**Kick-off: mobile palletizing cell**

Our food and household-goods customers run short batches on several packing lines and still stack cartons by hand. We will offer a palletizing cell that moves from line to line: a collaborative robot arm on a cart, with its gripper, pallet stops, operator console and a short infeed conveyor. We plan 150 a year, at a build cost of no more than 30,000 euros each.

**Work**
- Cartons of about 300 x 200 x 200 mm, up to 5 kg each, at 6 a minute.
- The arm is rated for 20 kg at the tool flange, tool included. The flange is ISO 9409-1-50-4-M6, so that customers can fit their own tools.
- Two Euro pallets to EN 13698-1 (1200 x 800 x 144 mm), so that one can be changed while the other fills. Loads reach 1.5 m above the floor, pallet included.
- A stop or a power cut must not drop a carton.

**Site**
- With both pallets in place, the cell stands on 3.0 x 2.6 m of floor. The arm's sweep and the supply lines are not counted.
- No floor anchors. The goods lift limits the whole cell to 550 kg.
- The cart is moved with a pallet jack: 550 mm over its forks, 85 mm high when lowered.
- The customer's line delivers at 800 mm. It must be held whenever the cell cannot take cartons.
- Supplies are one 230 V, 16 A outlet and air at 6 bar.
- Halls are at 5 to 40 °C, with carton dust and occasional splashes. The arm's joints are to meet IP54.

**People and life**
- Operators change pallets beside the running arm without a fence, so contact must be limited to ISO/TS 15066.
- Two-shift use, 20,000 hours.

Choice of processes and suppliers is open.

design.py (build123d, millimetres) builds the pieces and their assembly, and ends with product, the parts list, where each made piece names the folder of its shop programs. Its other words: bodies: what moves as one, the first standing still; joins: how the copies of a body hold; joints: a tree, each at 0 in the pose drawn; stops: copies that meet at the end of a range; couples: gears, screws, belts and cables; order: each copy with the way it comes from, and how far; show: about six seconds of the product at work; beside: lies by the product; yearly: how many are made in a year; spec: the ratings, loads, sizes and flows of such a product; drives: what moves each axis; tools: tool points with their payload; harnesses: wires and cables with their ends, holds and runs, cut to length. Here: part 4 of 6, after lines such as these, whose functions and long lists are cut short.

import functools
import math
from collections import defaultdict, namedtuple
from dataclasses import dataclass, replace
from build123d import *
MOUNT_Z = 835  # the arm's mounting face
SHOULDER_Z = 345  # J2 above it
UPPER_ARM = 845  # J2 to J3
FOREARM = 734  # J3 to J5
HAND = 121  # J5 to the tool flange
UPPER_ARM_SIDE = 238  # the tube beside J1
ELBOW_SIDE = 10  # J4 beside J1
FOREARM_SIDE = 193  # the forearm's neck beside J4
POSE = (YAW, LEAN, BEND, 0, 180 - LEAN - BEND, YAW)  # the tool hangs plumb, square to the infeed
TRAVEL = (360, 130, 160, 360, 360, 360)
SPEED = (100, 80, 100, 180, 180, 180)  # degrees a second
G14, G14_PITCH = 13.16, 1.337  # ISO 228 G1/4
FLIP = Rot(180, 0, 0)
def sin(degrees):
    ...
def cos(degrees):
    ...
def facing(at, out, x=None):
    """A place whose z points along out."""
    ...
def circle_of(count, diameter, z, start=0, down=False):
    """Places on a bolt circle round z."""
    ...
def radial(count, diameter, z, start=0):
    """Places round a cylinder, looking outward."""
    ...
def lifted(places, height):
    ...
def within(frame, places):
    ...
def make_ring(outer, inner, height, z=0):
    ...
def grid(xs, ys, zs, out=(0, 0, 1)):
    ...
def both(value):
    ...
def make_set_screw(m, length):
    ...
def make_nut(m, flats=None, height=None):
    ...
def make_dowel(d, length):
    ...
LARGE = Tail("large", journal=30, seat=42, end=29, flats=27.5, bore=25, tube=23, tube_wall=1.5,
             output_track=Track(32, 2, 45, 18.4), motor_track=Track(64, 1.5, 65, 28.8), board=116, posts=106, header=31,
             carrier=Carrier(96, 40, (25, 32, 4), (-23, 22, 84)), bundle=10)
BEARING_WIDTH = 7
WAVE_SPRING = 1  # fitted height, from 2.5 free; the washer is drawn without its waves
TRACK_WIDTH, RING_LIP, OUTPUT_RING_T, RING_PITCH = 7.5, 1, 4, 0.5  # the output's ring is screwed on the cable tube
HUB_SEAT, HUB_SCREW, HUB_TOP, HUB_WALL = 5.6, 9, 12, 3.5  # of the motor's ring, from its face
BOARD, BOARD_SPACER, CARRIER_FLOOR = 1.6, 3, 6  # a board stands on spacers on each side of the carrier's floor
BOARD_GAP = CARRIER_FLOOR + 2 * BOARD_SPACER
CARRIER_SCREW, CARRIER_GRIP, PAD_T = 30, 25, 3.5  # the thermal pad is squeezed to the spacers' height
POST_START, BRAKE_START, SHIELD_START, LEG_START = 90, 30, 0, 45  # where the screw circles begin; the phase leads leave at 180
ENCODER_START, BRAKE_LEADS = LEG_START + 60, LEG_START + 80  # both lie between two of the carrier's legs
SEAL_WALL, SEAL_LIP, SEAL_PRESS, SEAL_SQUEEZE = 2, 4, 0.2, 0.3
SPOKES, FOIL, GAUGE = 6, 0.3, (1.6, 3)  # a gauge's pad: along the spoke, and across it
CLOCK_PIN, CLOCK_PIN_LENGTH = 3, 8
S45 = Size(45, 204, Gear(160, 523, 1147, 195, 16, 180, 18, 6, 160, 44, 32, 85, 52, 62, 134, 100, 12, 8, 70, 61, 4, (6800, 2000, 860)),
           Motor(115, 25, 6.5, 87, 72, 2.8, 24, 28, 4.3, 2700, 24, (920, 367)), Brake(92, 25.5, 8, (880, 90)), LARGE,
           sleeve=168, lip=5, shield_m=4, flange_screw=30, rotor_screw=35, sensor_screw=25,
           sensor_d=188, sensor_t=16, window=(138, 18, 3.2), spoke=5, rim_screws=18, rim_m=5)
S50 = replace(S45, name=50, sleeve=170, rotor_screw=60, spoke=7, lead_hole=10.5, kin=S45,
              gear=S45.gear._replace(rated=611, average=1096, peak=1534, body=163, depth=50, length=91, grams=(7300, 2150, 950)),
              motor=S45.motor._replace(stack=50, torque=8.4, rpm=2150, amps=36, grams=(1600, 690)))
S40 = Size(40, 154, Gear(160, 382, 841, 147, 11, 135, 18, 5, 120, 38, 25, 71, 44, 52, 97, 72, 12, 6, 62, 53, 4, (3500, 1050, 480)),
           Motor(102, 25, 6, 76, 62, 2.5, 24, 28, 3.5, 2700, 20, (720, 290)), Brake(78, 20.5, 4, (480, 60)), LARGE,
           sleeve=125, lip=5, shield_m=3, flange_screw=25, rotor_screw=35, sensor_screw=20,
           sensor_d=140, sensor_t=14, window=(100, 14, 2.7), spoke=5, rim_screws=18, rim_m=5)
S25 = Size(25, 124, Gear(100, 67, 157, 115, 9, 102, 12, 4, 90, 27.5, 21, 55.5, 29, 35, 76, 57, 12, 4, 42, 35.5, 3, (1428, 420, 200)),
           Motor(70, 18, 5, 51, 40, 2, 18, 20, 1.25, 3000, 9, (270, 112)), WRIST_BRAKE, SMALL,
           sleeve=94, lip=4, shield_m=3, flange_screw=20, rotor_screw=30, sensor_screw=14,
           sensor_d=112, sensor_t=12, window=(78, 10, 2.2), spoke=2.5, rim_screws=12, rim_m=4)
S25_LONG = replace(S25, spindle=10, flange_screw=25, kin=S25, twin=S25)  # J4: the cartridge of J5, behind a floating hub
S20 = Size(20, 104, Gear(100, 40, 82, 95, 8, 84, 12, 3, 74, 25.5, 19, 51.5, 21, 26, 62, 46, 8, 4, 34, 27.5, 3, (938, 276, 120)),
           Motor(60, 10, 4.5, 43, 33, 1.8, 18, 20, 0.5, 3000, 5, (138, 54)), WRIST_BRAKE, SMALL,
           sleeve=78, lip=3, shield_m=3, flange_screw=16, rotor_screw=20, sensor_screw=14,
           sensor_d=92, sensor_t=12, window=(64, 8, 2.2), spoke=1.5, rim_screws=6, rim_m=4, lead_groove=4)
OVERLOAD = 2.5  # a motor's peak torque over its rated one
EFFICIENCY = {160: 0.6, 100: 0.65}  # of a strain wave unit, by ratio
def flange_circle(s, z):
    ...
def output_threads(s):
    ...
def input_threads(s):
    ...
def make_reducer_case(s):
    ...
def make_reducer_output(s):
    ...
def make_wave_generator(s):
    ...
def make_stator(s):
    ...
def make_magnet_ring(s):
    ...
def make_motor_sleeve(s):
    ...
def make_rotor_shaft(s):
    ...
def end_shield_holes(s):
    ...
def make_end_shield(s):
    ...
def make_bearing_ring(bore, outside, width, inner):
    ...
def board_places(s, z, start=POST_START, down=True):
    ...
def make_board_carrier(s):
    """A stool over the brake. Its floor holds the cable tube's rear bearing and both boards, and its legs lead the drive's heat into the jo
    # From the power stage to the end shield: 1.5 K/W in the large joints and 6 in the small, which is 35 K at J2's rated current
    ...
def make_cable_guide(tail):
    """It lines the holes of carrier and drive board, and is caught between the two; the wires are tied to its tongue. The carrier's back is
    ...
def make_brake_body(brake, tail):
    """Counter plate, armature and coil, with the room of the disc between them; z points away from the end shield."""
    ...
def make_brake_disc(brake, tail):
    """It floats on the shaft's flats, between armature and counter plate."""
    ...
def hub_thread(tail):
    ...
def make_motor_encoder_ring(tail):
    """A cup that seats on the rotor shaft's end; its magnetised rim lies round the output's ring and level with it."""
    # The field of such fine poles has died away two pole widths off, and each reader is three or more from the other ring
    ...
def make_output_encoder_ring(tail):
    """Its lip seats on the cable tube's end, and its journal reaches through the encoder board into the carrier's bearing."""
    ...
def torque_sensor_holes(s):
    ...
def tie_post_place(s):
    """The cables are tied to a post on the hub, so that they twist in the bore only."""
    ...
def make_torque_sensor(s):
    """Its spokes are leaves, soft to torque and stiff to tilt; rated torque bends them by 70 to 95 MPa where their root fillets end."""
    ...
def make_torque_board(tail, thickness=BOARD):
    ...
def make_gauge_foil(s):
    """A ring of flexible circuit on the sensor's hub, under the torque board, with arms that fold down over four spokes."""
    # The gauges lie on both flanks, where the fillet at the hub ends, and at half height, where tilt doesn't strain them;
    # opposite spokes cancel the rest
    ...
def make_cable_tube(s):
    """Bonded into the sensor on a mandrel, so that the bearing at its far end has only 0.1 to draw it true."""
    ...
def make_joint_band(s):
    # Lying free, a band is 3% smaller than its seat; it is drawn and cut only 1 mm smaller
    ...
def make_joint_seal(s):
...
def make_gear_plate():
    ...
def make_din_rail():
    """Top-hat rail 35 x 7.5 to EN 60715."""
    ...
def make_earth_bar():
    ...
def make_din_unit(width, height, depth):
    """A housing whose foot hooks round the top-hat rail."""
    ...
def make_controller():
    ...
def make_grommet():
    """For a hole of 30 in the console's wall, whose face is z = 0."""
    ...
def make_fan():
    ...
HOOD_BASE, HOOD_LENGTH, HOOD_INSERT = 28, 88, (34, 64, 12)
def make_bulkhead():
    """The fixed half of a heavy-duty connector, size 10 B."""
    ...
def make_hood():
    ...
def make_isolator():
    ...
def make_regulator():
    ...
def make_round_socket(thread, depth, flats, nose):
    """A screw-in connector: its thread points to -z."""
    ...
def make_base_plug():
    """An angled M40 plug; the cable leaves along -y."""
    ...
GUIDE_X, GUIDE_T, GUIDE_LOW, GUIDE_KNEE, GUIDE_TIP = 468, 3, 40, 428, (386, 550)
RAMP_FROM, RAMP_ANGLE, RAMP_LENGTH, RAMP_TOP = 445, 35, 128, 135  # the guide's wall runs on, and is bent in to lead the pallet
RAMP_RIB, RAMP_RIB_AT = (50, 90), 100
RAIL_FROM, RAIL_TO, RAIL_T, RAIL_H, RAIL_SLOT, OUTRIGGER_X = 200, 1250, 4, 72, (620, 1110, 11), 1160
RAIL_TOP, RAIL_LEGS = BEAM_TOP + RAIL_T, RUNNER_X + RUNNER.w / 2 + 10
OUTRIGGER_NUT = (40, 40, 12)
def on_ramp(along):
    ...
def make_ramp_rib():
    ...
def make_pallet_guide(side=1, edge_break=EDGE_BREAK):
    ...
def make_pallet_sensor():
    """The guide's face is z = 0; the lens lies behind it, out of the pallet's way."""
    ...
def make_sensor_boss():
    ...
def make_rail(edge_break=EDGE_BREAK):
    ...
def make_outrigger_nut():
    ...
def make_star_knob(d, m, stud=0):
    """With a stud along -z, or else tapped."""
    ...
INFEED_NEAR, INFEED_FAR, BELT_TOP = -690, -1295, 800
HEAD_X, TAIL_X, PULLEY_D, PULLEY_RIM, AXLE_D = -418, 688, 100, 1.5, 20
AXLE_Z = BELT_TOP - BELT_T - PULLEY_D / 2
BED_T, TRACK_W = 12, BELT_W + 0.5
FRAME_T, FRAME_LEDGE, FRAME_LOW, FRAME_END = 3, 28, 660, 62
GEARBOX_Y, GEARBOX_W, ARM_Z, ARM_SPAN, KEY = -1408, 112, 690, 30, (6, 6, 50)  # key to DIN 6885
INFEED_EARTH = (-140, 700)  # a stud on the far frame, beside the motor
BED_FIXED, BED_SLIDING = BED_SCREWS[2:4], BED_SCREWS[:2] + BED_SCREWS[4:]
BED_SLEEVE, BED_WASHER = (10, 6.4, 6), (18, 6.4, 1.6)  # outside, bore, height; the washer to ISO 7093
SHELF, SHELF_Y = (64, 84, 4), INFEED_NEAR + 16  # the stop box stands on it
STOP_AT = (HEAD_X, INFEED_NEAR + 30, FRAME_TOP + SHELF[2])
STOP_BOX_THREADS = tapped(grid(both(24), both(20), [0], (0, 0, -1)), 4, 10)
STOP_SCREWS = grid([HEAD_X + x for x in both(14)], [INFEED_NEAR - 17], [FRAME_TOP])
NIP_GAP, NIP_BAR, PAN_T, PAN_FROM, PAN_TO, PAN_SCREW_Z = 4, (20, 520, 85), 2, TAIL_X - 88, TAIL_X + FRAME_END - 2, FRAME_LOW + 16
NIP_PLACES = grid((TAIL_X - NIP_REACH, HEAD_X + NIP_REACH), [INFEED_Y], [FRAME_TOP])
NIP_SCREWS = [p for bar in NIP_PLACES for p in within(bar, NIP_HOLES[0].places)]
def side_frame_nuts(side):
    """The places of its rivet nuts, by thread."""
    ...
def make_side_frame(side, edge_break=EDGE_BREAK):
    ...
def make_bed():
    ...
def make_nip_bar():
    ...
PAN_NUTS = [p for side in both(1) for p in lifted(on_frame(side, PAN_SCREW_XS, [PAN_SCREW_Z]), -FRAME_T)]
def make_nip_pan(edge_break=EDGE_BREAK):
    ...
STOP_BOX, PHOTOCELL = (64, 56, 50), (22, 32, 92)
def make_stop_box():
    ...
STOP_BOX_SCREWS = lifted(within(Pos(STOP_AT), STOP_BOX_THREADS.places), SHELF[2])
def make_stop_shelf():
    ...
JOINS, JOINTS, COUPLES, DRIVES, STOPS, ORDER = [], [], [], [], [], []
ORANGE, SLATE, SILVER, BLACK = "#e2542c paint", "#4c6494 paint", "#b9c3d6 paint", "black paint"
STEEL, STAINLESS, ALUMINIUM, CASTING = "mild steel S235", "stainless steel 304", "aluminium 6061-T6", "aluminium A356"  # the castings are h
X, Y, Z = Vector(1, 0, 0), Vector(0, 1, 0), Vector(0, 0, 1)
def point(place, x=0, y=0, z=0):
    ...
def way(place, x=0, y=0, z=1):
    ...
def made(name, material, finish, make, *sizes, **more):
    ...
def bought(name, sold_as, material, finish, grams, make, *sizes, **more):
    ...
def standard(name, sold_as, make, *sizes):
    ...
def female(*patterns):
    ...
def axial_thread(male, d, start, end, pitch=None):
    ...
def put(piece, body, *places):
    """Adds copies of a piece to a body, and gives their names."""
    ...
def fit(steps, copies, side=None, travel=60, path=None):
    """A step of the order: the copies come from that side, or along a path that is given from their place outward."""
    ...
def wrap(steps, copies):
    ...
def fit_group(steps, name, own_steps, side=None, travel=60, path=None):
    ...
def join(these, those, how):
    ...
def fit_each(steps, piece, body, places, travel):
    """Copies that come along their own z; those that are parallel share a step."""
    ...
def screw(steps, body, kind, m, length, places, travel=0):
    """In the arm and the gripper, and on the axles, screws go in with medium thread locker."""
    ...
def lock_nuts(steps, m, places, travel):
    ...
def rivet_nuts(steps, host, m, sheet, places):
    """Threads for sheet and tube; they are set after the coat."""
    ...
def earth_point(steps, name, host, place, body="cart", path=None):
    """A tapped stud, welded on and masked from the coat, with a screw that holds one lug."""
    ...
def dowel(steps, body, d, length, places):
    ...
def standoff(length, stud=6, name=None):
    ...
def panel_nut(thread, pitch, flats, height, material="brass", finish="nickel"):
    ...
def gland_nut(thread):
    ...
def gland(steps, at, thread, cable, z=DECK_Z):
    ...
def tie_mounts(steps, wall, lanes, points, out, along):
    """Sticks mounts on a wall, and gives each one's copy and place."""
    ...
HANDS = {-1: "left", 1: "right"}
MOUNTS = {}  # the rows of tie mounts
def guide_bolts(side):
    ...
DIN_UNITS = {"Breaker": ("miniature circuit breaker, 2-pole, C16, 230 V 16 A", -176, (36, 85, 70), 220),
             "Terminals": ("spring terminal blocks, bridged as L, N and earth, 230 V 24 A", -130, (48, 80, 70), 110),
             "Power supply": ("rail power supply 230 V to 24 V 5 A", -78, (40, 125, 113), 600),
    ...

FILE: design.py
RAIL_FACE = GEAR_FACE * Pos(0, 0, GEAR_SPACER + GEAR_PLATE[2])
CONTROLS = [("Reset button", "lit push button for a 22 mm hole, green, 24 V", "#35c98f plastic", False),
            ("Pallet selector", "selector switch 22 mm, two positions, 1 NO, 24 V", "black plastic", True),
            ("Pallet lamp", "signal lamp 22 mm, LED, 24 V, white", "white plastic", False)]


def build_console():
    steps = []
    wall = fit(steps, put(made("Console wall", "steel DC01", ORANGE, make_console_wall), "cart", Pos()))
    upper = [DESK * Pos(side * CLEAT_X, DESK_RUN / 2, 0) * Rot(0, 0, -90 * side) * FLIP for side in both(1)]
    cleats = fit(steps, put(made("Floor cleat", STEEL, ORANGE, make_cleat, False), "cart", *FLOOR_CLEATS), -Z)
    join(cleats[:2], wall, "weld")
    ledges = fit(steps, put(made("Desk cleat", STEEL, ORANGE, make_cleat, True), "cart", *upper), Y, 250)
    join(ledges, wall, "weld")
    back = put(made("Console back", "steel DC01", ORANGE, make_console_back), "cart", facing((0, CONSOLE_REAR, FLOOR_Z), Y, -X))
    join(fit(steps, back, Y), wall + cleats[2:], "weld")
    join(fit(steps, put(made("Cable hook", "steel DC01", ORANGE, make_cable_hook), "cart", HOOK), Y), back, "weld")
    earth_point(steps, "console", wall, facing((-110, CONSOLE_FRONT, 195), -Y, Z))
    rivet_nuts(steps, wall, 5, SHEET, CONSOLE_NUTS)
    for ledge, place in zip(ledges, upper):
        rivet_nuts(steps, [ledge], 5, CLEAT_T, within(place, cleat_holes(True)[0].places))
    fit_group(ORDER, "console", steps, Z)
    screw(ORDER, "cart", "ISO4762", 6, 16, lifted(CONSOLE_SCREWS, CLEAT_T), 850)

    grommet = bought("Grommet", "open grommet 22 for a hole of 30", "rubber EPDM", "black rubber", 4, make_grommet, flexible=True)
    join(fit(ORDER, put(grommet, "cart", GEAR_FACE * Pos(*CONSOLE_WAY)), -Y, 15), wall, "snap")
    MOUNTS["console"] = tie_mounts(ORDER, wall[0], 1, [(CONSOLE_WAY[0], CONSOLE_FRONT + SHEET, 720)], Y, -Z)
    MOUNTS["corner"] = tie_mounts(ORDER, wall[0], 1, [(CONSOLE_W / 2, CONSOLE_FRONT + 20, 820)], X, Z)
    spacer = bought("Plate spacer", "spacer sleeve 5.3 x 10 x 12", STEEL, "zinc steel", 5, make_ring, 10, 5.3, GEAR_SPACER)
    fit(ORDER, put(spacer, "cart", *within(GEAR_FACE, spots(GEAR_SPOTS, 0))), -Y)
    plate = put(made("Equipment plate", "galvanised steel DX51D", "zinc steel", make_gear_plate), "cart", GEAR_FACE * Pos(0, 0, GEAR_SPACER))
    rivet_nuts(ORDER, fit(ORDER, plate, -Y), 4, GEAR_PLATE[2], within(RAIL_FACE, spots(DIN_SPOTS + EARTH_SPOTS, 0)))
    screw(ORDER, "cart", "ISO7380", 5, 30, within(RAIL_FACE, spots(GEAR_SPOTS, 0)))
    rail = fit(ORDER, put(bought("Mounting rail", f"top-hat rail 35 x 7.5, {DIN_LENGTH} long", STEEL, "zinc steel", 150, make_din_rail), "cart", RAIL_FACE), -Y)
    screw(ORDER, "cart", "ISO7380", 4, 12, within(RAIL_FACE, spots(DIN_SPOTS, 1)))
    bar = bought("Earth bar", "earth terminal bar, 7 ways, 63 A", "brass", "brass", 70, make_earth_bar)
    fit(ORDER, put(bar, "cart", RAIL_FACE * Pos(*EARTH_AT)), -Y)
    screw(ORDER, "cart", "ISO7380", 4, 20, within(RAIL_FACE, spots(EARTH_SPOTS, EARTH_BAR[2])))
    for name, (sold_as, x, size, grams) in DIN_UNITS.items():
        unit = bought(name, sold_as, "PC", "light grey plastic", grams, make_din_unit, *size)
        join(fit(ORDER, put(unit, "cart", RAIL_FACE * Pos(x, 0, 0)), -Y), rail, "snap")
    controller = bought("Controller", "robot controller 490 x 390 x 287, 230 V in, 48 V 50 A out (100 A for 2 s, then it trips), with safety inputs, "
                        "safely monitored speed limit, "
                        "terminated CAN FD port, and brake chopper with resistor (on at 52 V, 40 A peak)", STEEL, "dark grey paint", 13000, make_controller)
    fit(ORDER, put(controller, "cart", Pos(0, CONTROLLER_Y, FLOOR_Z)), -Y, 500)
    screw(ORDER, "cart", "ISO4762", 6, 16, lifted(CONTROLLER_SCREWS, 3))

    steps = []
    desk = fit(steps, put(made("Desk", STAINLESS, "#6f7775 paint", make_desk), "cart", DESK))
    cradle = fit(steps, put(made("Cradle", STAINLESS, BLACK, make_cradle), "cart", DESK * Pos(0, PENDANT_Y, DESK_T)), way(DESK))
    join(cradle, desk, "weld")  # spot welds
    for (name, sold_as, colour, lever), y in zip(CONTROLS, BUTTON_YS):
        for x in both(BUTTON_X):
            place = DESK * Pos(x, y, DESK_T)
            body = put(bought(name, sold_as, "PA6", "chrome", 15, make_control_body, threads=[axial_thread(True, 22, 0, -12, 1)]), "cart", place)
            head = put(bought(name + " head", sold_as, "PC", colour, 6, make_control_head, lever), "cart", place * Pos(0, 0, 2))
            fit(steps, body + head, way(DESK))
            block = bought("Contact block", "contact and lamp block 24 V with ring nut M22 x 1", "PA6", "black plastic", 30, make_contact_block,
                           threads=[axial_thread(False, 22, -DESK_T, -14, 1)])
            fit(steps, put(block, "cart", place), way(DESK, z=-1))
    legend = bought("Legend plate", "self-adhesive legend plate 30 x 12", ALUMINIUM, "aluminium", 1, make_block, *LEGEND, 1.5)
    join(fit_each(steps, legend, "cart", within(DESK, grid(both(BUTTON_X), [y - LEGEND_DROP for y in BUTTON_YS[1:]], [DESK_T])), 20), desk, "glue")
    fit_group(ORDER, "desk", steps, Z, 100)
    screw(ORDER, "cart", "ISO7380", 5, 16, within(DESK, spots(DESK_SPOTS, DESK_T)))
    sold_as, top = "teach pendant, 10.1 inch touch screen, with two-channel emergency stop, 24 V", PENDANT_PLACE * Pos(0, 0, PENDANT[2])
    pendant = put(bought("Pendant", sold_as, "ABS", "black plastic", 640, make_pendant), "cart", PENDANT_PLACE)
    fit(ORDER, pendant + put(bought("Pendant screen", sold_as, "glass", "#5583b8 plastic", 140, make_block, *SCREEN, 1.5), "cart", top * Pos(*SCREEN_AT, -2))
        + put(bought("Pendant stop", sold_as, "PA6", "#e0362c plastic", 20, make_mushroom, 34), "cart", top * Pos(*PENDANT_STOP_AT)), way(DESK))
    join(pendant, cradle, "rests")


PENDANT_PLACE = DESK * Pos(0, PENDANT_Y, DESK_T + CRADLE_T)
ROOF_EARTH_X, ROOF_EARTH_YS, PANEL_EARTH = -150, {"deck": -30, "hatch": 70}, (-130, 500)  # the covers' earth studs
DOOR_AT = Pos(-DOOR_EDGE - DOOR_W / 2, 0, DOOR_GAP)  # from its hinges
# The two heavy-duty connectors: poles besides the leading earth contact, the bulkhead's insert and the hood's. The live half has the sockets.
HEAVY_DUTY = {"Mains": (3, "pin", "socket"), "Infeed": (18, "socket", "pin")}


def foam_tape(name, size, grams, make, *sizes):
    return bought(name, f"self-adhesive closed-cell EPDM foam tape {size[0]} x {size[1]}", "foam", "black rubber", grams, make, *sizes)


def door_swing():
    """The door opens until its face meets the console's corner."""
    corner = Vector(CONSOLE_W / 2 - CABINET_W / 2 - HINGE_OUT - 2 * SHEET, CONSOLE_FRONT + 2 * SHEET - HINGE_Y)
    return round(math.degrees(math.atan2(corner.Y, corner.X) + math.acos((3 * SHEET + DOOR_GAP - HINGE_OUT) / corner.length)), 1)


def build_cabinet():
    steps, walls, doors = [], [], {}
    front = fit(steps, put(made("Cabinet front", "steel DC01", ORANGE, make_cabinet_front), "cart", Pos()))
    for side, hand in HANDS.items():
        wall = fit(steps, put(made(f"Cabinet side {hand}", "steel DC01", ORANGE, make_cabinet_side, side), "cart", Pos()), Y)
        hinge, walls = side_face(side, HINGE_Y), walls + wall
        doors[side] = fit(steps, put(made("Door", "steel DC01", ORANGE, make_door), f"{hand} door", hinge * DOOR_AT), X * side)
        for y in both(HINGE_SPAN):
            leaves = [put(bought(name, "weld-on flap hinge 12 x 60", STEEL, ORANGE, 45, make_hinge_leaf, fixed), body, hinge * Pos(0, y, 0))
                      for name, fixed, body in (("Hinge leaf", True, "cart"), ("Hinge flap", False, f"{hand} door"))]
            fit(steps, leaves[0] + leaves[1], X * side)
            join(leaves[0], wall, "weld")
            join(leaves[1], doors[side], "weld")
    strip = fit(steps, put(made("Deck strip", "steel DC01", ORANGE, make_deck_strip), "cart", Pos()), Z)
    flange = fit(steps, put(made("Cabinet flange", "steel DC01", ORANGE, make_cabinet_flange), "cart", Pos()), Y)
    join(front + strip + flange, walls, "weld")
    join(strip, flange, "weld")
    for (side, hand), wall in zip(HANDS.items(), walls):
        inward, inner = [-100 * side * X, 500 * Y], side * (CABINET_W / 2 - SHEET)
        if side < 0:
            earth_point(steps, "cabinet", [wall], facing((inner, 425, 190), X, Z), path=inward)
            for cover, y in ROOF_EARTH_YS.items():
                earth_point(steps, f"{cover} wall", [wall], facing((inner, y, 520), X, -Z), path=[inward[0], 900 * Y])
        earth_point(steps, f"{hand} panel wall", [wall], facing((inner, -30, 330), -X * side, Z), path=[inward[0], 900 * Y])
        earth_point(steps, f"{hand} jamb", [wall], facing((inner, 420, 335), -X * side, Z), path=inward)
        earth_point(steps, f"{hand} door", doors[side], facing((side * (CABINET_W / 2 + DOOR_GAP), 345, 500), -X * side, -Z), f"{hand} door", inward)
        hinge, sold_as = side_face(side, HINGE_Y), "quarter-turn cam lock 19 mm for a double-bit key, with stops and friction washer"
        lock = hinge * Pos(LOCK_INSET - DOOR_EDGE - DOOR_W, 0, DOOR_GAP + SHEET)
        case = put(bought("Lock barrel", sold_as, "zinc", "chrome", 25, make_lock_barrel, threads=[axial_thread(True, 19, 0, 0.1 - LOCK_DEPTH, 1)]),
                   f"{hand} door", lock)
        insert = put(bought("Lock insert", sold_as, "zinc", "chrome", 9, make_lock_insert, threads=[axial_thread(False, 5, 0.3 - CAM_T - LOCK_DEPTH, -1)]),
                     f"{hand} lock", lock)
        seal = put(foam_tape("Door seal", DOOR_SEAL, 6, make_door_seal), f"{hand} door", hinge * DOOR_AT)
        join(fit(steps, seal, -Y, DOOR_W + 20), doors[side], "glue")
        fit(steps, case + insert, X * side)
        fit(steps, put(panel_nut(19, 1, 24, 4), f"{hand} door", lock * Pos(0, 0, -SHEET) * FLIP), path=inward)
        cam = fit(steps, put(bought("Lock cam", "cranked cam 35 for a 7 mm square", STEEL, "zinc steel", 14, make_lock_cam), f"{hand} lock", lock),
                  path=inward)
        screw(steps, f"{hand} lock", "ISO7380", 5, 8, [lock * Pos(0, 0, -LOCK_DEPTH - CAM_T) * FLIP], 100)
        JOINTS.append({"name": f"{hand} door", "type": "hinge", "on": "cart", "moves": f"{hand} door", "at": point(hinge, z=HINGE_OUT), "axis": [0, 0, side],
                       "range": [0, door_swing()], "after": {f"{hand} lock": 90}, "holds_by": [cam[0], wall]})
        JOINTS.append({"name": f"{hand} lock", "type": "hinge", "on": f"{hand} door", "moves": f"{hand} lock", "at": point(lock), "axis": way(lock),
                       "range": [0, 90], "holds_by": case + insert})
        STOPS.append({"joint": f"{hand} door", "at": door_swing(), "between": [doors[side][0], "Console wall-1"]})
    inside = FRONT_FACE * Pos(0, 0, -SHEET)
    fit(steps, put(bought("Fan", "axial fan 120 x 120 x 25, 24 V 4 W", "PBT-GF30", "black plastic", 160, make_fan), "cart",
                   inside * Pos(FAN_X, FRONT_Z) * FLIP), Y, 1100)
    screw(steps, "cart", "ISO7380", 4, 35, FAN_SCREWS)
    lock_nuts(steps, 4, [p * FLIP for p in within(inside, spots(FAN_SPOTS, -25))], 1100)
    rivet_nuts(steps, front, 4, SHEET, CABINET_FRONT_NUTS)
    socket = bought("Line socket", "circular connector M12, 8 sockets, panel mount M16, 30 V 2 A", "brass", "nickel", 18, make_round_socket,
                    LINE_THREAD, 10, 19, 14, threads=[axial_thread(True, LINE_THREAD, 0, -10, 1.5)])
    fit(steps, put(socket, "cart", FRONT_FACE * Pos(*LINE_SOCKET)), -Y)
    fit(steps, put(gland_nut(LINE_THREAD), "cart", inside * Pos(*LINE_SOCKET) * FLIP), Y, 1100)
    for side, wall in zip(HANDS, walls):
        rivet_nuts(steps, [wall], 5, SHEET, cabinet_side_nuts(side))
        MOUNTS["wall", side] = tie_mounts(steps, wall, 4, [(side * (CABINET_W / 2 - SHEET), y, 610) for y in range(-435, 326, 190)], -X * side, Y)
    seal = foam_tape("Cabinet seal", REAR_SEAL, 45, make_cabinet_arch, CABINET_REAR + SHEET, 1, *REAR_SEAL)  # it presses on the console's wall
    join(fit(steps, put(seal, "cart", Pos()), Y), flange, "glue")
    fit_group(ORDER, "cabinet", steps, path=[-25 * Y, 900 * Z])
    screw(ORDER, "cart", "ISO7380", 6, 12, lifted(CABINET_SCREWS, SHEET))
    MOUNTS["floor"] = tie_mounts(ORDER, "Plinth-1", 4, [(140, 330, FLOOR_Z)], Z, Y) + tie_mounts(ORDER, "Plinth-1", 4, [(-60, 260, FLOOR_Z)], Z, X)

    def on_front(piece, x, z=FRONT_Z, out=0):
        return fit(ORDER, put(piece, "cart", FRONT_FACE * Pos(x, z, out)), -Y)

    def connector(poles, insert):
        return f"heavy-duty connector, size 10 B, {insert} insert with {poles} poles and earth, 500 V 16 A"

    for x, (name, (poles, insert, _)) in zip(SOCKET_XS, HEAVY_DUTY.items()):
        on_front(bought(f"{name} bulkhead", f"{connector(poles, insert)}, with locking clips", "aluminium A380", "grey paint", 140, make_bulkhead), x)
    on_front(bought("Isolator", "enclosed main switch, 2-pole, 230 V 20 A, lockable", "PC", "#b4221e plastic", 320, make_isolator), ISOLATOR_X)
    on_front(bought("Air regulator", "filter regulator G1/4 with gauge, 10 bar", "aluminium A380", "dark grey paint", 380, make_regulator),
             REGULATOR_X, REGULATOR_Z)
    screw(ORDER, "cart", "ISO4762", 4, 16, lifted(CABINET_FRONT_NUTS, 4), 150)
    for x, (name, (poles, _, insert)) in zip(SOCKET_XS, HEAVY_DUTY.items()):
        hood = bought(f"{name} hood", f"{connector(poles, insert)}, clip-on hood", "aluminium A380", "grey paint", 210, make_hood)
        join(on_front(hood, x, out=HOOD_BASE), [f"{name} bulkhead-1"], "clamp")


def close_cabinet():
    for side, hand in HANDS.items():
        steps, face = [], side_face(side, PANEL_Y)
        panel = fit(steps, put(made("Service panel", "steel DC01", ORANGE, make_service_panel), "cart", face))
        earth_point(steps, f"{hand} panel", panel, facing((side * CABINET_W / 2, *PANEL_EARTH), -X * side, Z))
        fit_group(ORDER, f"{hand} panel", steps, X * side)
        screw(ORDER, "cart", "ISO7380", 5, 16, within(face, spots(PANEL_SPOTS, SHEET)))


def build_deck():
    deck, hatch, hatch_way = [], [], [14 * Z, 75 * Y, 50 * Z, 600 * X]
    plate = fit(deck, put(made("Deck", "steel DC01", ORANGE, make_deck), "cart", Pos()))
    earth_point(deck, "deck", plate, facing((ROOF_EARTH_X, ROOF_EARTH_YS["deck"], DECK_Z), -Z, -X))
    gland(deck, ARM_GLAND, 25, ARM_CABLE)
    gland(deck, HOSE_GLAND, 40, HOSE_D)
    fit_group(ORDER, "deck", deck, path=[22 * Z, -600 * Y])
    fit(ORDER, put(made("Hatch gasket", "rubber EPDM", "black rubber", make_hatch_gasket), "cart", Pos(0, 0, DECK_Z)), path=hatch_way)
    plate = fit(hatch, put(made("Hatch", STAINLESS, "#dcdcf0 paint", make_hatch), "cart", Pos(0, 0, GASKET)))
    earth_point(hatch, "hatch", plate, facing((ROOF_EARTH_X, ROOF_EARTH_YS["hatch"], HATCH_Z), -Z, -X))
    gland(hatch, PENDANT_GLAND, 16, PENDANT_CABLE, HATCH_Z)
    fit_group(ORDER, "hatch", hatch, path=hatch_way)
    for ys, z in ((DECK_SCREW_YS, DECK_Z), (HATCH_SCREW_YS, HATCH_Z)):
        screw(ORDER, "cart", "ISO7380", 5, 16, grid(both(DECK_SCREW_X), ys, [z + SHEET]))


def build_pallet_stops():
    for side, hand in HANDS.items():
        steps = []
        guide = fit(steps, put(made(f"Pallet guide {hand}", STAINLESS, "stainless steel", make_pallet_guide, side), "cart", Pos()))
        (x, y), inward = on_ramp(RAMP_RIB_AT), Vector(-side * cos(RAMP_ANGLE), -sin(RAMP_ANGLE))
        rib = facing((side * x, y, RUNNER_TOP), Z.cross(inward), inward) * Pos(GUIDE_T, 0, -GUIDE_T / 2)
        join(fit(steps, put(made("Ramp rib", STAINLESS, "stainless steel", make_ramp_rib), "cart", rib), -Z, 120), guide, "weld")
        sensor = bought("Pallet sensor", "diffuse photoelectric sensor M18, 24 V, with 2 m lead", "brass C360", "nickel", 70, make_pallet_sensor,
                        threads=[axial_thread(True, SENSOR_D, -SENSOR_SUNK, -SENSOR_LENGTH, 1)])
        places = grid([side * GUIDE_X], SENSOR_YS, [RUNNER_Z], X * side)
        behind = [p * FLIP for p in lifted(places, -GUIDE_T)]
        join(fit_each(steps, made("Sensor boss", STAINLESS, "stainless steel", make_sensor_boss), "cart", behind, 150), guide, "weld")
        fit_each(steps, sensor, "cart", places, 70)
        fit_each(steps, panel_nut(SENSOR_D, 1, 24, 4), "cart", lifted(behind, SENSOR_BOSS[2]), 150)
        fit_group(ORDER, f"{hand} guide", steps, X * side, 150)
        screw(ORDER, "cart", "ISO7380", 8, 20, lifted(guide_bolts(side), GUIDE_T))
        steps, place = [], Pos(0, BEAM_Y, RAIL_TOP) * Rot(0, 0, 90 - 90 * side)
        rail = fit(steps, put(made("Pallet rail", STAINLESS, "stainless steel", make_rail), "cart", place))
        nut = put(made("Outrigger nut", STAINLESS, "stainless steel", make_outrigger_nut), "cart", place * Pos(OUTRIGGER_X, 0, -RAIL_T - OUTRIGGER_NUT[2]))
        join(fit(steps, nut, -Z), rail, "weld")
        foot = bought("Outrigger foot", "steel machine foot, stud M12, sole 60 across, 500 kg", STEEL, "zinc steel", 220, make_levelling_foot, 12, 60, 172,
                      threads=[axial_thread(True, 12, 22, 172)])
        knob = bought("Outrigger knob", "star knob 40, tapped M12", "PA6", "black plastic", 30, make_star_knob, 40, 12,
                      threads=[axial_thread(False, 12, 0, 16)])
        stud = fit(steps, put(foot, "cart", Pos(side * OUTRIGGER_X, BEAM_Y, 0)), -Z, 100)
        fit(steps, put(standard("Lock nut M12", "ISO4035 M12", make_nut, 12, 18, 6), "cart", Pos(side * OUTRIGGER_X, BEAM_Y, RAIL_TOP)), Z)
        join(fit(steps, put(knob, "cart", Pos(side * OUTRIGGER_X, BEAM_Y, 156)), Z), stud, "glue")  # so that it turns the foot both ways
        fit_group(ORDER, f"{hand} rail", steps, X * side, 420)


# ---------------------------------------------------------------- arm
def link_frames():
    """x lies along J2, J3 and J5; z runs along the link."""
    j1, j2, j3, j4, j5, j6 = POSE
    shoulder = Pos(0, 0, MOUNT_Z + SHOULDER_Z) * Rot(0, 0, j1)
    upper = shoulder * Rot(j2, 0, 0)
    elbow = upper * Pos(-ELBOW_SIDE, 0, UPPER_ARM) * Rot(j3, 0, 0)
    fore = elbow * Rot(0, 0, j4)
    wrist = fore * Pos(0, 0, FOREARM) * Rot(j5, 0, 0)
    return shoulder, upper, elbow, fore, wrist, wrist * Pos(0, 0, HAND) * Rot(0, 0, j6)


L1, L2, L3, L4, L5, L6 = link_frames()
LINKS = ("cart", "shoulder", "upper arm", "elbow", "forearm", "wrist", "tool")
MOTOR_BODIES = ("cart", "upper arm", "upper arm", "elbow", "forearm", "wrist")  # J2's motor rides in the link that it lifts
SENSOR_BODIES = ("shoulder", "shoulder", "elbow", "forearm", "wrist", "tool")
FRAMES = {"Foot": Pos(0, 0, MOUNT_Z) * Rot(0, 0, -90), "Shoulder": L1 * facing((0, 0, 0), -Z, -X),
          "J2": L2 * facing((-UPPER_ARM_SIDE, 0, 0), X, Z), "J3": L2 * facing((-UPPER_ARM_SIDE, 0, UPPER_ARM), X, -Z),
          "J4": L3 * Rot(0, 0, 180), "Forearm": L4 * Rot(0, 0, 180), "J5": L4 * facing((-FOREARM_SIDE, 0, FOREARM), X, -Z),
          "J6": L5 * Rot(0, 0, 180)}
GRIPPER, SWIVEL = L6 * FLIP, FRAMES["J6"] * Pos(0, 0, HAND) * FLIP

JOINT_SIZES = (S45, S50, S40, S25_LONG, S25, S20)
SENSOR_SIZES = [S25_SMALL if s.spindle else s for s in JOINT_SIZES]
INLET_POST = 20
CARRIER_SIZES = {s.brake.od: s for s in (S45, S40, S25)}  # joints that have the same brake have the same board carrier
TIE_POSTS = (70, 70, 35, 70, 45, 15)  # as long as each link has room for, to spread the wires' twist
# For each joint: the front of the housing that holds it, and the mouth of the socket that it turns.
FRONTS = [FRAMES["Foot"] * Pos(0, 0, FOOT_HEIGHT)] + [FRAMES[n] * front_of(HOUSINGS[n]) for n in ("J2", "J3", "J4", "J5", "J6")]
SOCKETS = [FRAMES["Shoulder"] * front_of(SHOULDER), FRAMES["Shoulder"] * branch_end(SHOULDER), FRAMES["J4"] * branch_end(J4_HOUSING),
           FRAMES["Forearm"] * FOREARM_MOUTHS[0][0], FRAMES["J6"] * branch_end(J6_HOUSING), L6 * FLANGE_MOUTH]
SEATS = [front * Pos(0, 0, -s.face) for front, s in zip(FRONTS, JOINT_SIZES)]
OUTPUTS = [socket * FLIP * Pos(0, 0, -s.mouth) for socket, s in zip(SOCKETS, JOINT_SIZES)]
UNITS = {}  # by joint, the copies that its wiring names
HEADER = (6.4, 3.4)  # its pins are soldered to the encoder board and its socket to the drive board; the pair is drawn as one


def header_at(tail):
    return tail.header, 0


def board_screws(n):
    s = JOINT_SIZES[n - 1]
    return within(SEATS[n - 1], board_places(s, s.drive_z - BOARD))


def nonius(track):
    return f"absolute encoder ring {track.od} across, nonius tracks of {track.pairs} and {track.pairs - 1} pole pairs, poles {track.pole} wide"


def add_spindle(steps, seat, output, fixed, moved):
    """The drive tube is screwed to the reducer's output, and the spindle is set over both."""
    g, front = S25.gear, way(seat)
    fit(steps, put(made("Drive tube", "alloy steel 42CrMo4", "blackened steel", make_drive_tube), moved, output), front, 20)
    screw(steps, moved, "ISO4762", g.out_m, 2 * g.out_m, within(output, circle_of(g.out_screws, g.out_pcd, g.out_z + DRIVE_FOOT)))
    thread = axial_thread(True, TAPER.bore, SPINDLE_END, RING_ZS[-1] - 1, SPINDLE_PITCH)
    fit(steps, put(made("Spindle", "alloy steel 42CrMo4", "blackened steel", make_spindle, threads=[thread]), fixed, seat), front, 90)


def add_forearm_hub(steps, seat, output, fixed, moved):
    """The cups are pressed into the hub on the bench, and the greased set is slid onto the spindle. The nut goes on with thread locker."""
    own, front, rear = [], way(seat), way(seat, z=-1)
    sold_as = f"taper roller bearing {TAPER.number}, {TAPER.bore} x {TAPER.outside} x {TAPER.width}"
    cone = bought("Taper bearing cone", sold_as, "bearing steel", "ground steel", 185, make_taper_ring, True)
    cup = bought("Taper bearing cup", sold_as, "bearing steel", "ground steel", 105, make_taper_ring, False)
    ring = made("Setting ring", "steel C45", "bright steel", make_setting_ring)
    hub = fit(own, put(made("Forearm hub", ALUMINIUM, "aluminium", make_forearm_hub), moved, output))

    def bearing(place, side):
        outer = put(cup, moved, output * place)
        fit(own, put(cone, fixed, seat * place) + outer, side)
        join(outer, hub, "press")

    bearing(Pos(0, 0, RING_ZS[0] + SETTING_RING_T), rear)
    fit(own, put(ring, fixed, seat * Pos(0, 0, RING_ZS[1])), front)
    bearing(Pos(0, 0, RING_ZS[2]) * FLIP, front)
    fit(steps, put(ring, fixed, seat * Pos(0, 0, RING_ZS[0])), front)
    fit_group(steps, "forearm hub", own, front, 70)
    thread = axial_thread(False, TAPER.bore, 0, SPINDLE_NUT_T, SPINDLE_PITCH)
    fit(steps, put(made("Spindle nut", "steel C45", "blackened steel", make_spindle_nut, threads=[thread]), fixed, seat * Pos(0, 0, RING_ZS[2])), front, 30)


def build_joint(n, order):
    """Reducer, motor and brake are built on the bench and pushed into the housing; sensor and boards follow from its two ends."""
    s, seat, output, steps = JOINT_SIZES[n - 1], SEATS[n - 1], OUTPUTS[n - 1], []
    g, m, t, b = s.gear, s.motor, s.tail, s.brake
    fixed, moved, rotor = MOTOR_BODIES[n - 1], SENSOR_BODIES[n - 1], f"J{n} rotor"
    front, rear = way(seat), way(seat, z=-1)
    kin, twin, sensed = s.kin or s, s.twin or s, SENSOR_SIZES[n - 1]

    def at(z, back=False):
        return seat * Pos(0, 0, z) * (FLIP if back else Pos())

    def bearing(name, sizes, kind, grams, body, z):
        sold_as = f"thin section bearing {' x '.join(map(str, sizes))}, radial, {kind}"
        return [put(bought(f"{name} {ring} ring {t.name}", sold_as, "bearing steel", "ground steel", mass, make_bearing_ring, *sizes, ring == "inner"), on, at(z))
                for ring, mass, on in zip(("inner", "outer"), grams, (body, fixed))]

    gear = f"hollow-shaft strain wave reducer with output bearing and seals, size {s.name}, ratio {g.ratio}, {g.rated} N m"
    if g.average:  # J2 has its greatest load when it is slowest, so it is sized by this figure
        gear += f" at 2000 rpm, permissible average torque {g.average} N m"
    case = put(bought(f"Reducer case {s.name}", gear, "alloy steel", "grey steel", g.grams[0], make_reducer_case, twin), fixed, seat)
    flexspline = put(bought(f"Reducer output {s.name}", gear, "bearing steel", "bright steel", g.grams[1], make_reducer_output, twin,
                            threads=female(output_threads(s))), moved, output)
    generator = put(bought(f"Wave generator {s.name}", gear, "alloy steel", "bright steel", g.grams[2], make_wave_generator, s,
                           threads=female(input_threads(s))), rotor, seat)
    fit(steps, case + flexspline + generator)

    motor = f"frameless torque motor {m.od} x {m.stack}, bore {m.bore}, {m.torque} N m, wound for {m.rpm} rpm at 48 V, {m.amps} A"
    shaft = fit(steps, put(made(f"Rotor shaft {s.name}", "steel C45", "bright steel", make_rotor_shaft, twin), rotor, seat), rear)
    magnets = put(bought(f"Magnet ring {s.name}", motor, "steel ring with neodymium magnets", "nickel", m.grams[1], make_magnet_ring, s), rotor, at(s.stack_z))
    join(fit(steps, magnets, rear, 100), shaft, "glue")
    screw(steps, rotor, "ISO4762", g.in_m, s.rotor_screw, within(seat, circle_of(6, g.in_pcd, s.drum_z, down=True)))
    own = []
    sleeve = fit(own, put(made(f"Motor sleeve {s.name}", ALUMINIUM, "aluminium", make_motor_sleeve, twin), fixed, seat))
    stator = put(bought(f"Stator {s.name}", motor, "laminated silicon steel, copper", "copper", m.grams[0], make_stator, s), fixed, at(s.stack_z))
    join(fit(own, stator, front, 100), sleeve, "glue")
    fit_group(steps, f"J{n} stator", own, rear, 150)

    balls = (t.journal + t.seat) / 2
    inner, outer = bearing("Bearing", (t.journal, t.seat, BEARING_WIDTH), "clearance C3", (10, 12), rotor, s.bearing_z)
    fit(steps, inner + outer, rear)
    join(inner, shaft, "press")
    spring = bought(f"Wave spring {t.name}", f"wave spring washer for a {t.seat} mm bearing, 2.5 free, 60 N at 1 mm", "spring steel", "blackened steel", 2,
                    make_ring, t.seat - 0.5, balls + 1, WAVE_SPRING, flexible=True)
    fit(steps, put(spring, fixed, at(s.bearing_z - WAVE_SPRING)), rear)
    fit(steps, put(made(f"End shield {kin.name}", ALUMINIUM, "aluminium", make_end_shield, kin), fixed, at(s.sleeve_end - kin.sleeve_end)), rear)
    screw(steps, fixed, "ISO4762", s.shield_m, 2 * s.shield_m + 6, within(seat, end_shield_holes(s)[0].places))

    sold_as = f"slim spring-applied brake {b.torque} N m, 24 V, hub bore {t.end} with flats, {b.od} x {b.length}"
    brake = put(bought(f"Brake {b.od}", sold_as, STEEL, "zinc steel", b.grams[0], make_brake_body, b, t), fixed, at(s.brake_z, True))
    disc = put(bought(f"Brake disc {b.od}", sold_as, "steel hub with linings", "black linings", b.grams[1], make_brake_disc, b, t), rotor, at(s.brake_z, True))
    fit(steps, brake + disc, rear)
    screw(steps, fixed, "ISO4762", 3, round(b.length + 4.5), within(seat, lifted(end_shield_holes(s)[1].places, b.length)))
    ring = bought(f"Motor encoder ring {t.name}", f"{nonius(t.motor_track)}, on a hub with set screw, bore {t.end}", ALUMINIUM, "black",
                  t.motor_track.od // 2, make_motor_encoder_ring, t, threads=female(hub_thread(t)))
    fit(steps, put(ring, rotor, at(s.ring_z)), rear, 20)
    fit_each(steps, standard("Set screw M3x4", "ISO4026 M3x4", make_set_screw, 3, 4), rotor, within(at(s.ring_z), radial(1, s.shaft_flats + 8, HUB_SCREW)), 50)
    fit_group(order, f"J{n} cartridge", steps, front, 200)
    if s.spindle:
        add_spindle(order, seat, output, fixed, moved)
    screw(order, fixed, "ISO4762", g.m, s.flange_screw, within(seat, flange_circle(s, s.clamped)))
    bore = cartridge_mouth(s).bore
    seal = bought(f"Joint seal {kin.name}", f"axial lip seal {bore - 2 * SEAL_WALL} x {bore} x {s.mouth - s.seal_z}, NBR 70, greased", "rubber NBR",
                  "black rubber", round(bore / 12), make_joint_seal, kin)
    join(fit(order, put(seal, fixed, at(s.seal_z)), front, 30), [f"J{n} housing-1" if n > 1 else "Foot-1"], "press")
    if s.spindle:
        add_forearm_hub(order, seat, output, fixed, moved)

    own, steps = [], order
    sensor = fit(own, put(made(f"Torque sensor {sensed.name}", "alloy steel 42CrMo4", "blackened steel", make_torque_sensor, sensed), moved, output))
    tube = put(made(f"Cable tube {s.label}", ALUMINIUM, "aluminium", make_cable_tube, sensed), moved, output * Pos(0, 0, s.ring_z + RING_LIP))
    foil = bought(f"Strain gauges {sensed.name}", f"strain gauge full bridge 1000 ohm, 3.3 V, on a flexible ring, size {sensed.name}", "polyimide",
                  "#c8862a plastic", 1, make_gauge_foil, sensed)
    gauges = put(foil, moved, output * Pos(0, 0, sensed.sensor_top))
    join(fit(own, tube, rear, 30) + fit(own, gauges, front, 20), sensor, "glue")
    amplifier = put(made(f"Torque board {t.name}", "FR4", "green", make_torque_board, t), moved, output * Pos(0, 0, sensed.sensor_top + FOIL))
    join(fit(own, amplifier, front, 20), gauges, "glue")  # and the foil's four tails are soldered into it
    fit_group(steps, f"J{n} sensor", own, front, 200)
    screw(steps, moved, "ISO4762", g.out_m, s.sensor_screw, within(output, torque_sensor_holes(sensed)[0].places))
    if s.spindle:
        screw(steps, moved, "ISO10642", sensed.rim_m, sensed.rim_length, within(output, forearm_hub_holes()[-1].places))
    post = fit(steps, put(standoff(TIE_POSTS[n - 1]), moved, output * tie_post_place(sensed)), front)

    sold_as = f"{nonius(t.output_track)}, on a hub tapped M{t.tube} x {RING_PITCH}, with a journal {t.carrier.bearing[0]} h5"
    ring = bought(f"Output encoder ring {t.name}", sold_as, ALUMINIUM, "black", t.output_track.od // 3, make_output_encoder_ring, t,
                  threads=[axial_thread(False, t.tube, OUTPUT_RING_T, RING_LIP, RING_PITCH)])
    fit(steps, put(ring, moved, at(s.ring_z)), rear, 20)

    own, back = [], at(s.carrier_back, True)
    carrier = fit(own, put(made(f"Board carrier {b.od}", ALUMINIUM, "aluminium", make_board_carrier, CARRIER_SIZES[b.od]), fixed,
                           at(s.brake_z - CARRIER_SIZES[b.od].brake_z)))
    inner, outer = bearing("Tube bearing", t.carrier.bearing, "shielded", (3, 4) if t is LARGE else (1.5, 2), moved, s.carrier_floor - t.carrier.bearing[2])
    fit(own, inner + outer, front)
    join(outer, carrier, "glue")  # retaining compound, as the warm aluminium would let go of a light press fit
    spacer = bought("Board spacer", f"spacer sleeve 3.2 x 6 x {BOARD_SPACER}", "brass", "nickel", 0.5, make_ring, 6, 3.2, BOARD_SPACER)
    fit(own, put(spacer, fixed, *within(seat, board_places(s, s.carrier_floor, ENCODER_START, False))), front)
    soldered = []
    reader = fit(soldered, put(made(f"Encoder board {t.name}", "FR4", "green", make_encoder_board, t), fixed, at(s.encoder_z, True)))
    header = bought("Stacking header", f"board-to-board connector pair 2 x 5, 1.27 pitch, {BOARD_GAP} high", "PA6", "black plastic", 0.8, make_block,
                    *HEADER[::-1], BOARD_GAP)
    join(fit(soldered, put(header, fixed, at(s.encoder_z - BOARD, True) * Pos(*header_at(t))), rear, 20), reader, "solder")
    fit_group(own, f"J{n} encoder", soldered, front)
    screw(own, fixed, "ISO4762", 3, 10, within(seat, board_places(s, s.encoder_z, ENCODER_START, False)), 60)
    fit_group(steps, f"J{n} carrier", own, rear, 70)
    screw(steps, fixed, "ISO4762", 3, CARRIER_SCREW, within(seat, board_places(s, s.carrier_foot - CARRIER_GRIP, LEG_START)), 70)

    guide = fit(steps, put(made(f"Cable guide {t.name}", "PA12", "white plastic", make_cable_guide, t), fixed, back), rear, 20)
    x, width, length = t.carrier.pad
    pad = bought(f"Thermal pad {t.name}", f"soft insulating gap pad {width} x {length} x {PAD_T}, 5 W/mK, tacky on one side", "silicone", "grey rubber",
                 round(width * length * PAD_T * 0.003, 1), make_block, width, length, PAD_T)
    join(fit(steps, put(pad, fixed, back * Pos(x, 0)), rear, 20), carrier, "glue")
    fit(steps, put(spacer, fixed, *within(seat, board_places(s, s.carrier_back))), rear, 20)
    board = fit(steps, put(made(f"Drive board {t.name}", "FR4", "green", make_drive_board, t, SOCKET_PEGS if t is LARGE else ()), fixed,
                           at(s.drive_z, True)), rear, 40)
    UNITS[n] = {"stator": stator[0], "brake": brake[0], "amplifier": amplifier[0], "post": post[0], "board": board[0], "carrier": carrier[0],
                "guide": guide[0]}
    places = board_screws(n)
    # A tie post takes the place of one screw. J1's wires hang from it in a loop down the pedestal; elsewhere it holds the wires that come in
    pillar = standoff(TIE_POSTS[0], 10, "Loop post") if n == 1 else standoff(INLET_POST, 10, "Inlet post")
    UNITS[n]["rear post"] = fit(steps, put(pillar, fixed, places.pop()), rear)[0]
    UNITS[n]["screw"] = screw(steps, fixed, "ISO4762", 3, 10, places)[-1]

    axis = {"type": "hinge", "at": point(seat), "axis": front}
    JOINTS.append({"name": f"J{n}", "on": LINKS[n - 1], "moves": LINKS[n], **axis, "range": [end - POSE[n - 1] for end in both(TRAVEL[n - 1])]})
    JOINTS.append({"name": rotor, "on": fixed, "moves": rotor, **axis})
    COUPLES.append({"follows": rotor, "drive": f"J{n}", "ratio": g.ratio if n == 2 else -g.ratio, "between": generator + flexspline, "unit": True})
    geared = m.torque * g.ratio * EFFICIENCY[g.ratio]
    DRIVES.append({"joint": f"J{n}", "by": stator + magnets, "rated": min(g.average or g.rated, round(geared)),
                   "peak": min(g.peak, round(OVERLOAD * geared)), "speed": SPEED[n - 1], "brake": True})


def add_link(n, link):
    """Slips a link over the sensor or hub of joint n, pins and screws it, and stretches the band over the screws."""
    s, socket, body = JOINT_SIZES[n - 1], SOCKETS[n - 1], SENSOR_BODIES[n - 1]
    if n != 2:  # there the sensor comes to the socket
        fit(ORDER, link, way(socket, z=-1), 40)
    screws, pin = rim_holes(s, socket)
    join(dowel(ORDER, body, CLOCK_PIN, CLOCK_PIN_LENGTH, lifted(pin.places, -CLOCK_PIN_LENGTH - 0.3)), link, "press")
    screw(ORDER, body, "ISO10642", s.rim_m, s.rim_length, screws.places)
    kin = s.kin or s
    band = made(f"Joint band {kin.name}", "rubber EPDM", "#cfdcf0 plastic" if s.tail is LARGE else "#4c6494 plastic", make_joint_band, kin)
    wrap(ORDER, put(band, body, socket * Pos(0, 0, 1 - s.sensor_t)))


def housing(name, body):
    return put(made(f"{name} housing", CASTING, SLATE, make_housing, HOUSINGS[name]), body, FRAMES[name])


def add_cap(name, body):
    h, frame, steps = HOUSINGS[name], FRAMES[name], []
    seam = frame * slanted(*h.seam).location
    fit(ORDER, put(made(f"{name} gasket", "rubber EPDM", "black rubber", make_cap_gasket, h), body, seam), way(frame, z=-1), 80)
    cap = put(made(f"{name} cap", "PC-ABS", SLATE, make_cap, h), body, frame)
    if h is SHOULDER:
        ring = bought("Light ring", "LED status ring 128 mm, 24 V 2 W, with bus input and lead", "PC", "#d6f0ff plastic", 18, make_light_ring)
        join(fit(steps, cap), fit(steps, put(ring, body, frame * LIGHT_PLACE), way(frame * LIGHT_PLACE), 20), "glue")
        fit_group(ORDER, "shoulder cap", steps, way(frame, z=-1), 80)
    else:
        fit(ORDER, cap, way(frame, z=-1), 80)
    screw(ORDER, body, "ISO4762", 3, CAP_SCREW, within(frame, lifted(cap_screw_places(h), CAP_FLOOR)))


BASE_SOCKET = FRAMES["Foot"] * Pos(SOCKET_X, 0, SOCKET_Z) * ALONG_X
TUBE = L2 * Pos(-UPPER_ARM_SIDE, 0, J2_HOUSING.shape.branch[0][1]) * Rot(0, 0, 180)


def build_arm():
    steps = []
    fit(steps, put(made("Foot", CASTING, SILVER, make_foot), "cart", FRAMES["Foot"]))
    socket = bought("Base socket", "circular connector M40, 8 poles and earth, screw-in M32, 60 V 30 A a pole", "brass", "nickel", 130, make_round_socket,
                    SOCKET_THREAD, 10, 36, 18, threads=[axial_thread(True, SOCKET_THREAD, 0, -10, 1.5)])
    fit(steps, put(socket, "cart", BASE_SOCKET), way(BASE_SOCKET))
    build_joint(1, steps)
    fit_group(ORDER, "foot", steps, Z)
    screw(ORDER, "cart", "ISO4762", FOOT_BOLT, 30, within(FRAMES["Foot"], circle_of(4, FOOT_PCD, FOOT_SEAT, 45)))
    plug = bought("Base plug", "circular connector M40, 8 poles and earth, angled cable plug with coupling nut, 60 V 30 A a pole", "zinc", BLACK, 380,
                  make_base_plug)
    # The plug is pushed on and then held by its own coupling nut
    join(fit(ORDER, put(plug, "cart", BASE_SOCKET * Pos(0, 0, 6)), way(BASE_SOCKET)), ["Base socket-1"], "press")

    add_link(1, housing("Shoulder", "shoulder"))
    steps = []
    tube = fit(steps, put(made("Upper arm tube", ALUMINIUM, "#aebbd4 paint", make_upper_arm_tube), "upper arm", TUBE))
    mount = bought("Tube tie mount", f"tie mount for bonding with epoxy, sole curved for a bore of {TUBE_D - 2 * TUBE_WALL}", "PA6", "black plastic", 2,
                   make_tube_mount)
    places = [TUBE * facing((TUBE_D / 2 - TUBE_WALL - TUBE_MOUNT_SOLE, 0, z), -X, Z) for z in TUBE_MOUNT_ZS]
    mounts = put(mount, "upper arm", *places)
    for copy in mounts:  # set with a long stick from the tube's far end
        join(fit(steps, [copy], path=[20 * Vector(way(TUBE, -1, 0, 0)), TUBE_LENGTH * Vector(way(TUBE))]), tube, "glue")
    MOUNTS["upper arm"] = list(zip(mounts, places))
    for name, end in zip(("J2", "J3"), within(TUBE, TUBE_ENDS)):  # bonded on a fixture that holds the two axes parallel
        collar = put(made("Tube collar", ALUMINIUM, "#aebbd4 paint", make_tube_collar), "upper arm", end)
        casting = housing(name, "upper arm")
        join(fit(steps, collar, way(end, z=-1), 40) + fit(steps, casting, way(end, z=-1)), tube, "glue")
        screws, pin = (within(end, holes.places) for holes in COLLAR_HOLES)
        join(dowel(steps, "upper arm", SPIGOT_PIN, 20, lifted(pin, -20.2)), casting, "press")
        screw(steps, "upper arm", "ISO10642", TUBE_SPIGOT.m, 20, screws)
    build_joint(2, steps)
    fit_group(ORDER, "J2", steps, way(SOCKETS[1]), 40)
    add_link(2, ["Shoulder housing-1"])
    build_joint(3, ORDER)
    add_link(3, housing("J4", "elbow"))
    build_joint(4, ORDER)
    forearm = put(made("Forearm", CASTING, SLATE, make_forearm), "forearm", FRAMES["Forearm"])
    add_link(4, forearm)
    casting = fit(ORDER, housing("J5", "forearm"), way(L4), 30)
    join(casting, forearm, "glue")
    pin, screws = (within(FRAMES["Forearm"], holes.places) for holes in forearm_holes()[-2:])
    join(dowel(ORDER, "forearm", SPIGOT_PIN, 14, lifted(pin, -14.2)), casting, "press")
    screw(ORDER, "forearm", "ISO10642", NECK_SPIGOT.m, 16, screws)
    build_joint(5, ORDER)
    add_link(5, housing("J6", "wrist"))
    build_joint(6, ORDER)
    flange = put(made("Tool flange", ALUMINIUM, "aluminium", make_tool_flange), "tool", L6)
    add_link(6, flange)
    socket = bought("Tool socket", "circular connector M8, 4 pins, screw-in M10, 30 V 3 A", "brass", "nickel", 8, make_round_socket, 10, 6, 12, 6,
                    threads=[axial_thread(True, 10, 0, -6, 1)])
    fit(ORDER, put(socket, "tool", L6 * TOOL_SOCKET), way(L6 * TOOL_SOCKET), 20)
    for name, body in zip(HOUSINGS, ("shoulder", "upper arm", "upper arm", "elbow", "forearm", "wrist")):
        add_cap(name, body)
    fit(ORDER, put(made("Swivel saddle", ALUMINIUM, "aluminium", make_swivel_saddle), "wrist", FRAMES["J6"]), way(FRAMES["J6"], -1, 0, 0))
    screw(ORDER, "wrist", "ISO4762", 4, 16, within(FRAMES["J6"], SADDLE_HOLES[1].places))
    for name, body in zip(GUARDS, ("forearm", "wrist")):
        for side, half in ((1, "A"), (-1, "B")):
            piece = made(f"{name} guard {half}", "ABS", "#d9602f plastic", make_guard_half, name, side)
            fit(ORDER, put(piece, body, FRAMES[name]), way(FRAMES[name], y=side, z=0), 90)
            screw(ORDER, body, "ISO4762", 4, 10, within(FRAMES[name], lifted(guard_places(HOUSINGS[name], side), GUARD_FLOOR)), 90)


UPPER_STRAP = L2 * Pos(-UPPER_ARM_SIDE, 0, UPPER_STRAP_Z) * Rot(0, 0, -62)

def build_gripper():
    pin = standard("Dowel 6x12", "ISO2338 6x12", make_dowel, ISO_PIN, 12)
    join(fit(ORDER, put(pin, "tool", L6 * Pos(ISO_PCD / 2, 0, -7)), -Z, 20), ["Tool flange-1"], "press")
    sold_as, below = "rotary feed-through for ISO 9409-1-50, one air passage 10 bar, slip ring 6 x 24 V 1 A", GRIPPER * Pos(0, 0, -SWIVEL_H)
    shaft = put(bought("Swivel shaft", sold_as, ALUMINIUM, "black anodised", 650, make_swivel_shaft), "tool", GRIPPER)
    fit(ORDER, shaft + put(bought("Swivel ring", sold_as, ALUMINIUM, "black anodised", 350, make_swivel_ring), "wrist", SWIVEL), -Z, 95)
    join(fit(ORDER, put(pin, "tool", below * FLIP * Pos(ISO_PCD / 2, 0, -7)), -Z, 20), shaft, "press")
    fit(ORDER, put(made("Tool adapter", ALUMINIUM, "black anodised", make_tool_adapter), "tool", below), -Z, 20)
    screw(ORDER, "tool", "ISO4762", 6, 90, within(below, circle_of(4, ISO_PCD, -ADAPTER_TOP, 45, down=True)))
    steps, floor, underside = [], GRIPPER * Pos(0, 0, TRAY_FLOOR), GRIPPER * Pos(0, 0, SUCTION_Z - SUCTION_T)
    fit(steps, put(made("Suction plate", ALUMINIUM, "black anodised", make_suction_plate), "tool", GRIPPER * Pos(0, 0, SUCTION_Z)))
    fit(steps, put(made("Suction gasket", "rubber NBR", "black rubber", make_suction_gasket), "tool", GRIPPER * Pos(0, 0, SUCTION_Z)), Z)
    tray = fit(steps, put(made("Gripper tray", "aluminium 5052-H32", BLACK, make_gripper_tray), "tool", GRIPPER), Z)
    screw(steps, "tool", "ISO7380", 5, 12, within(floor, spots(EDGE_SPOTS, 0)))
    ejector = bought("Ejector", "multistage vacuum ejector with normally open valve and vacuum switch, 24 V 3 W, 140 Nl/min at 5.5 bar", "PA6",
                     "#8fa3bd plastic",
                     320, make_ejector)
    seal = bought("Port seal", f"O-ring {PORT_SEAL[0]} x {PORT_SEAL[1]}, NBR 70", "rubber NBR", "black rubber", 0.3, make_o_ring, *PORT_SEAL)
    ports = within(floor, grid(both(EJECTOR_X), [EJECTOR_Y], [0]))
    fit(steps, put(seal, "tool", *lifted(ports, PORT_GROOVE[1] / 2)), Z)
    fit(steps, put(ejector, "tool", *ports), Z)
    screw(steps, "tool", "ISO4762", 5, 50, within(floor, spots(EJECTOR_SPOTS, EJECTOR_SIZE[2] - 8)))
    block = bought("Distributor", "air and signal distributor for two separate zones, 10 bar, 24 V", "PA6", "black plastic", 160, make_distributor)
    fit(steps, put(block, "tool", floor * Pos(*DISTRIBUTOR_AT)), Z)
    screw(steps, "tool", "ISO4762", 5, 50, within(floor, spots(DISTRIBUTOR_SPOTS, DISTRIBUTOR_SIZE[2] - 12)))
    sold_as = "bellows suction cup 60 mm, 1.5 folds, silicone, G1/4 male with sealing ring, 95 N"
    for place in within(underside, spots(CUP_SPOTS, 0)):
        fitting = bought("Cup fitting", sold_as, "brass", "nickel", 25, make_cup_fitting, threads=[axial_thread(True, G14, 0, 9.5, G14_PITCH)])
        cup = bought("Suction cup", sold_as, "silicone", "translucent white", 19, make_suction_cup, flexible=True)
        fit(steps, put(fitting, "tool", place) + put(cup, "tool", place), -Z, 20)
    for name, length, across, turns in (("Long bumper", TRAY_L, TRAY_W, (0, 180)), ("Short bumper", TRAY_W, TRAY_L, (90, 270))):
        for turn in turns:
            place = GRIPPER * Rot(0, 0, turn) * Pos(0, across / 2, TRAY_Z + TRAY_H)
            join(fit(steps, put(made(name, "foam", "#d04a34 plastic", make_bumper, length), "tool", place), way(place, y=1, z=0)), tray, "glue")
    fit_group(ORDER, "gripper", steps, -Z, 100)
    screw(ORDER, "tool", "ISO4762", 6, 25, within(underside, circle_of(4, ADAPTER_PCD, 0, 45, down=True)))
    for name, clamp, body, frame, link in (("Upper hose clamp", UPPER_CLAMP, "upper arm", UPPER_STRAP, "Upper arm tube-1"),
                                           ("Elbow hose clamp", ELBOW_CLAMP, "forearm", FRAMES["Forearm"], "Forearm-1"),
                                           ("Wrist hose clamp", WRIST_CLAMP, "forearm", FRAMES["Forearm"], "Forearm-1")):
        piece = bought(name, f"hook-and-loop strap clamp for conduit {HOSE_D} mm across, {name.split()[0].lower()} size", "rubber EPDM", "black rubber", 60,
                       make_hose_clamp, clamp)
        join(wrap(ORDER, put(piece, body, frame)), [link], "clamp")


# ---------------------------------------------------------------- infeed
GEARMOTOR = Pos(HEAD_X, GEARBOX_Y, AXLE_Z)


def add_frame(steps, name, side):
    own = []
    frame = fit(own, put(made(name, STAINLESS, "stainless steel", make_side_frame, side), "cart", Pos()))
    if side < 0:
        earth_point(own, "infeed", frame, facing((INFEED_EARTH[0], INFEED_FAR, INFEED_EARTH[1]), -Y, -X))
    for m, places in side_frame_nuts(side).items():
        rivet_nuts(own, frame, m, FRAME_T, places)
    fit_group(steps, name.lower(), own, -Y if steps else None)


def add_bed(steps):
    own = []
    fit(own, put(made("Bed", "HDPE", "#7f93de plastic", make_bed), "cart", Pos()))
    fit(own, put(made("Nip bar", "HDPE", "#7f93de plastic", make_nip_bar), "cart", *NIP_PLACES), -Z)
    screw(own, "cart", "ISO10642", 6, 30, lifted(NIP_SCREWS, BED_T))
    fit_group(steps, "bed", own, Z, 120)
    screw(steps, "cart", "ISO10642", 6, 30, lifted(BED_FIXED, BED_T))
    sleeve = bought("Bed sleeve", "spacer sleeve 6.4 x 10 x 6", STAINLESS, "stainless steel", 2, make_ring, *BED_SLEEVE)
    washer = bought("Bed washer", "large plain washer 6.4 x 18 x 1.6", STAINLESS, "stainless steel", 3, make_ring, *BED_WASHER)
    fit_each(steps, sleeve, "cart", BED_SLIDING, 20)
    fit_each(steps, washer, "cart", lifted(BED_SLIDING, BED_SLEEVE[2]), 20)
    screw(steps, "cart", "ISO7380", 6, 25, lifted(BED_SLIDING, BED_SLEEVE[2] + BED_WASHER[2]))


def add_nip_pan(steps):
    own = []
    rivet_nuts(own, fit(own, put(made("Nip pan", STAINLESS, "stainless steel", make_nip_pan), "cart", Pos())), 5, PAN_T, PAN_NUTS)
    fit_group(steps, "nip pan", own, -Z, 100)
    screw(steps, "cart", "ISO7380", 5, 16, lifted(PAN_NUTS, FRAME_T), 60)


def add_stop_box(steps):
    own, sold_as = [], "emergency stop station, 44 mm head, twist release, 2 NC, with M12 socket and four brass inserts M4"
    fit(own, put(made("Stop shelf", STAINLESS, "stainless steel", make_stop_shelf), "cart", Pos()))
    fit(own, put(bought("Stop box", sold_as, "PC", "grey plastic", 110, make_stop_box, threads=female(STOP_BOX_THREADS)), "cart", Pos(STOP_AT))
        + put(bought("Stop button", sold_as, "PA6", "#e0362c plastic", 25, make_mushroom, 44), "cart", Pos(STOP_AT) * Pos(0, 0, STOP_BOX[2])), Z)
    screw(own, "cart", "ISO7380", 4, 12, STOP_BOX_SCREWS)
    fit_group(steps, "stop station", own, Y)
    screw(steps, "cart", "ISO7380", 5, 20, lifted(STOP_SCREWS, SHELF[2]), 100)
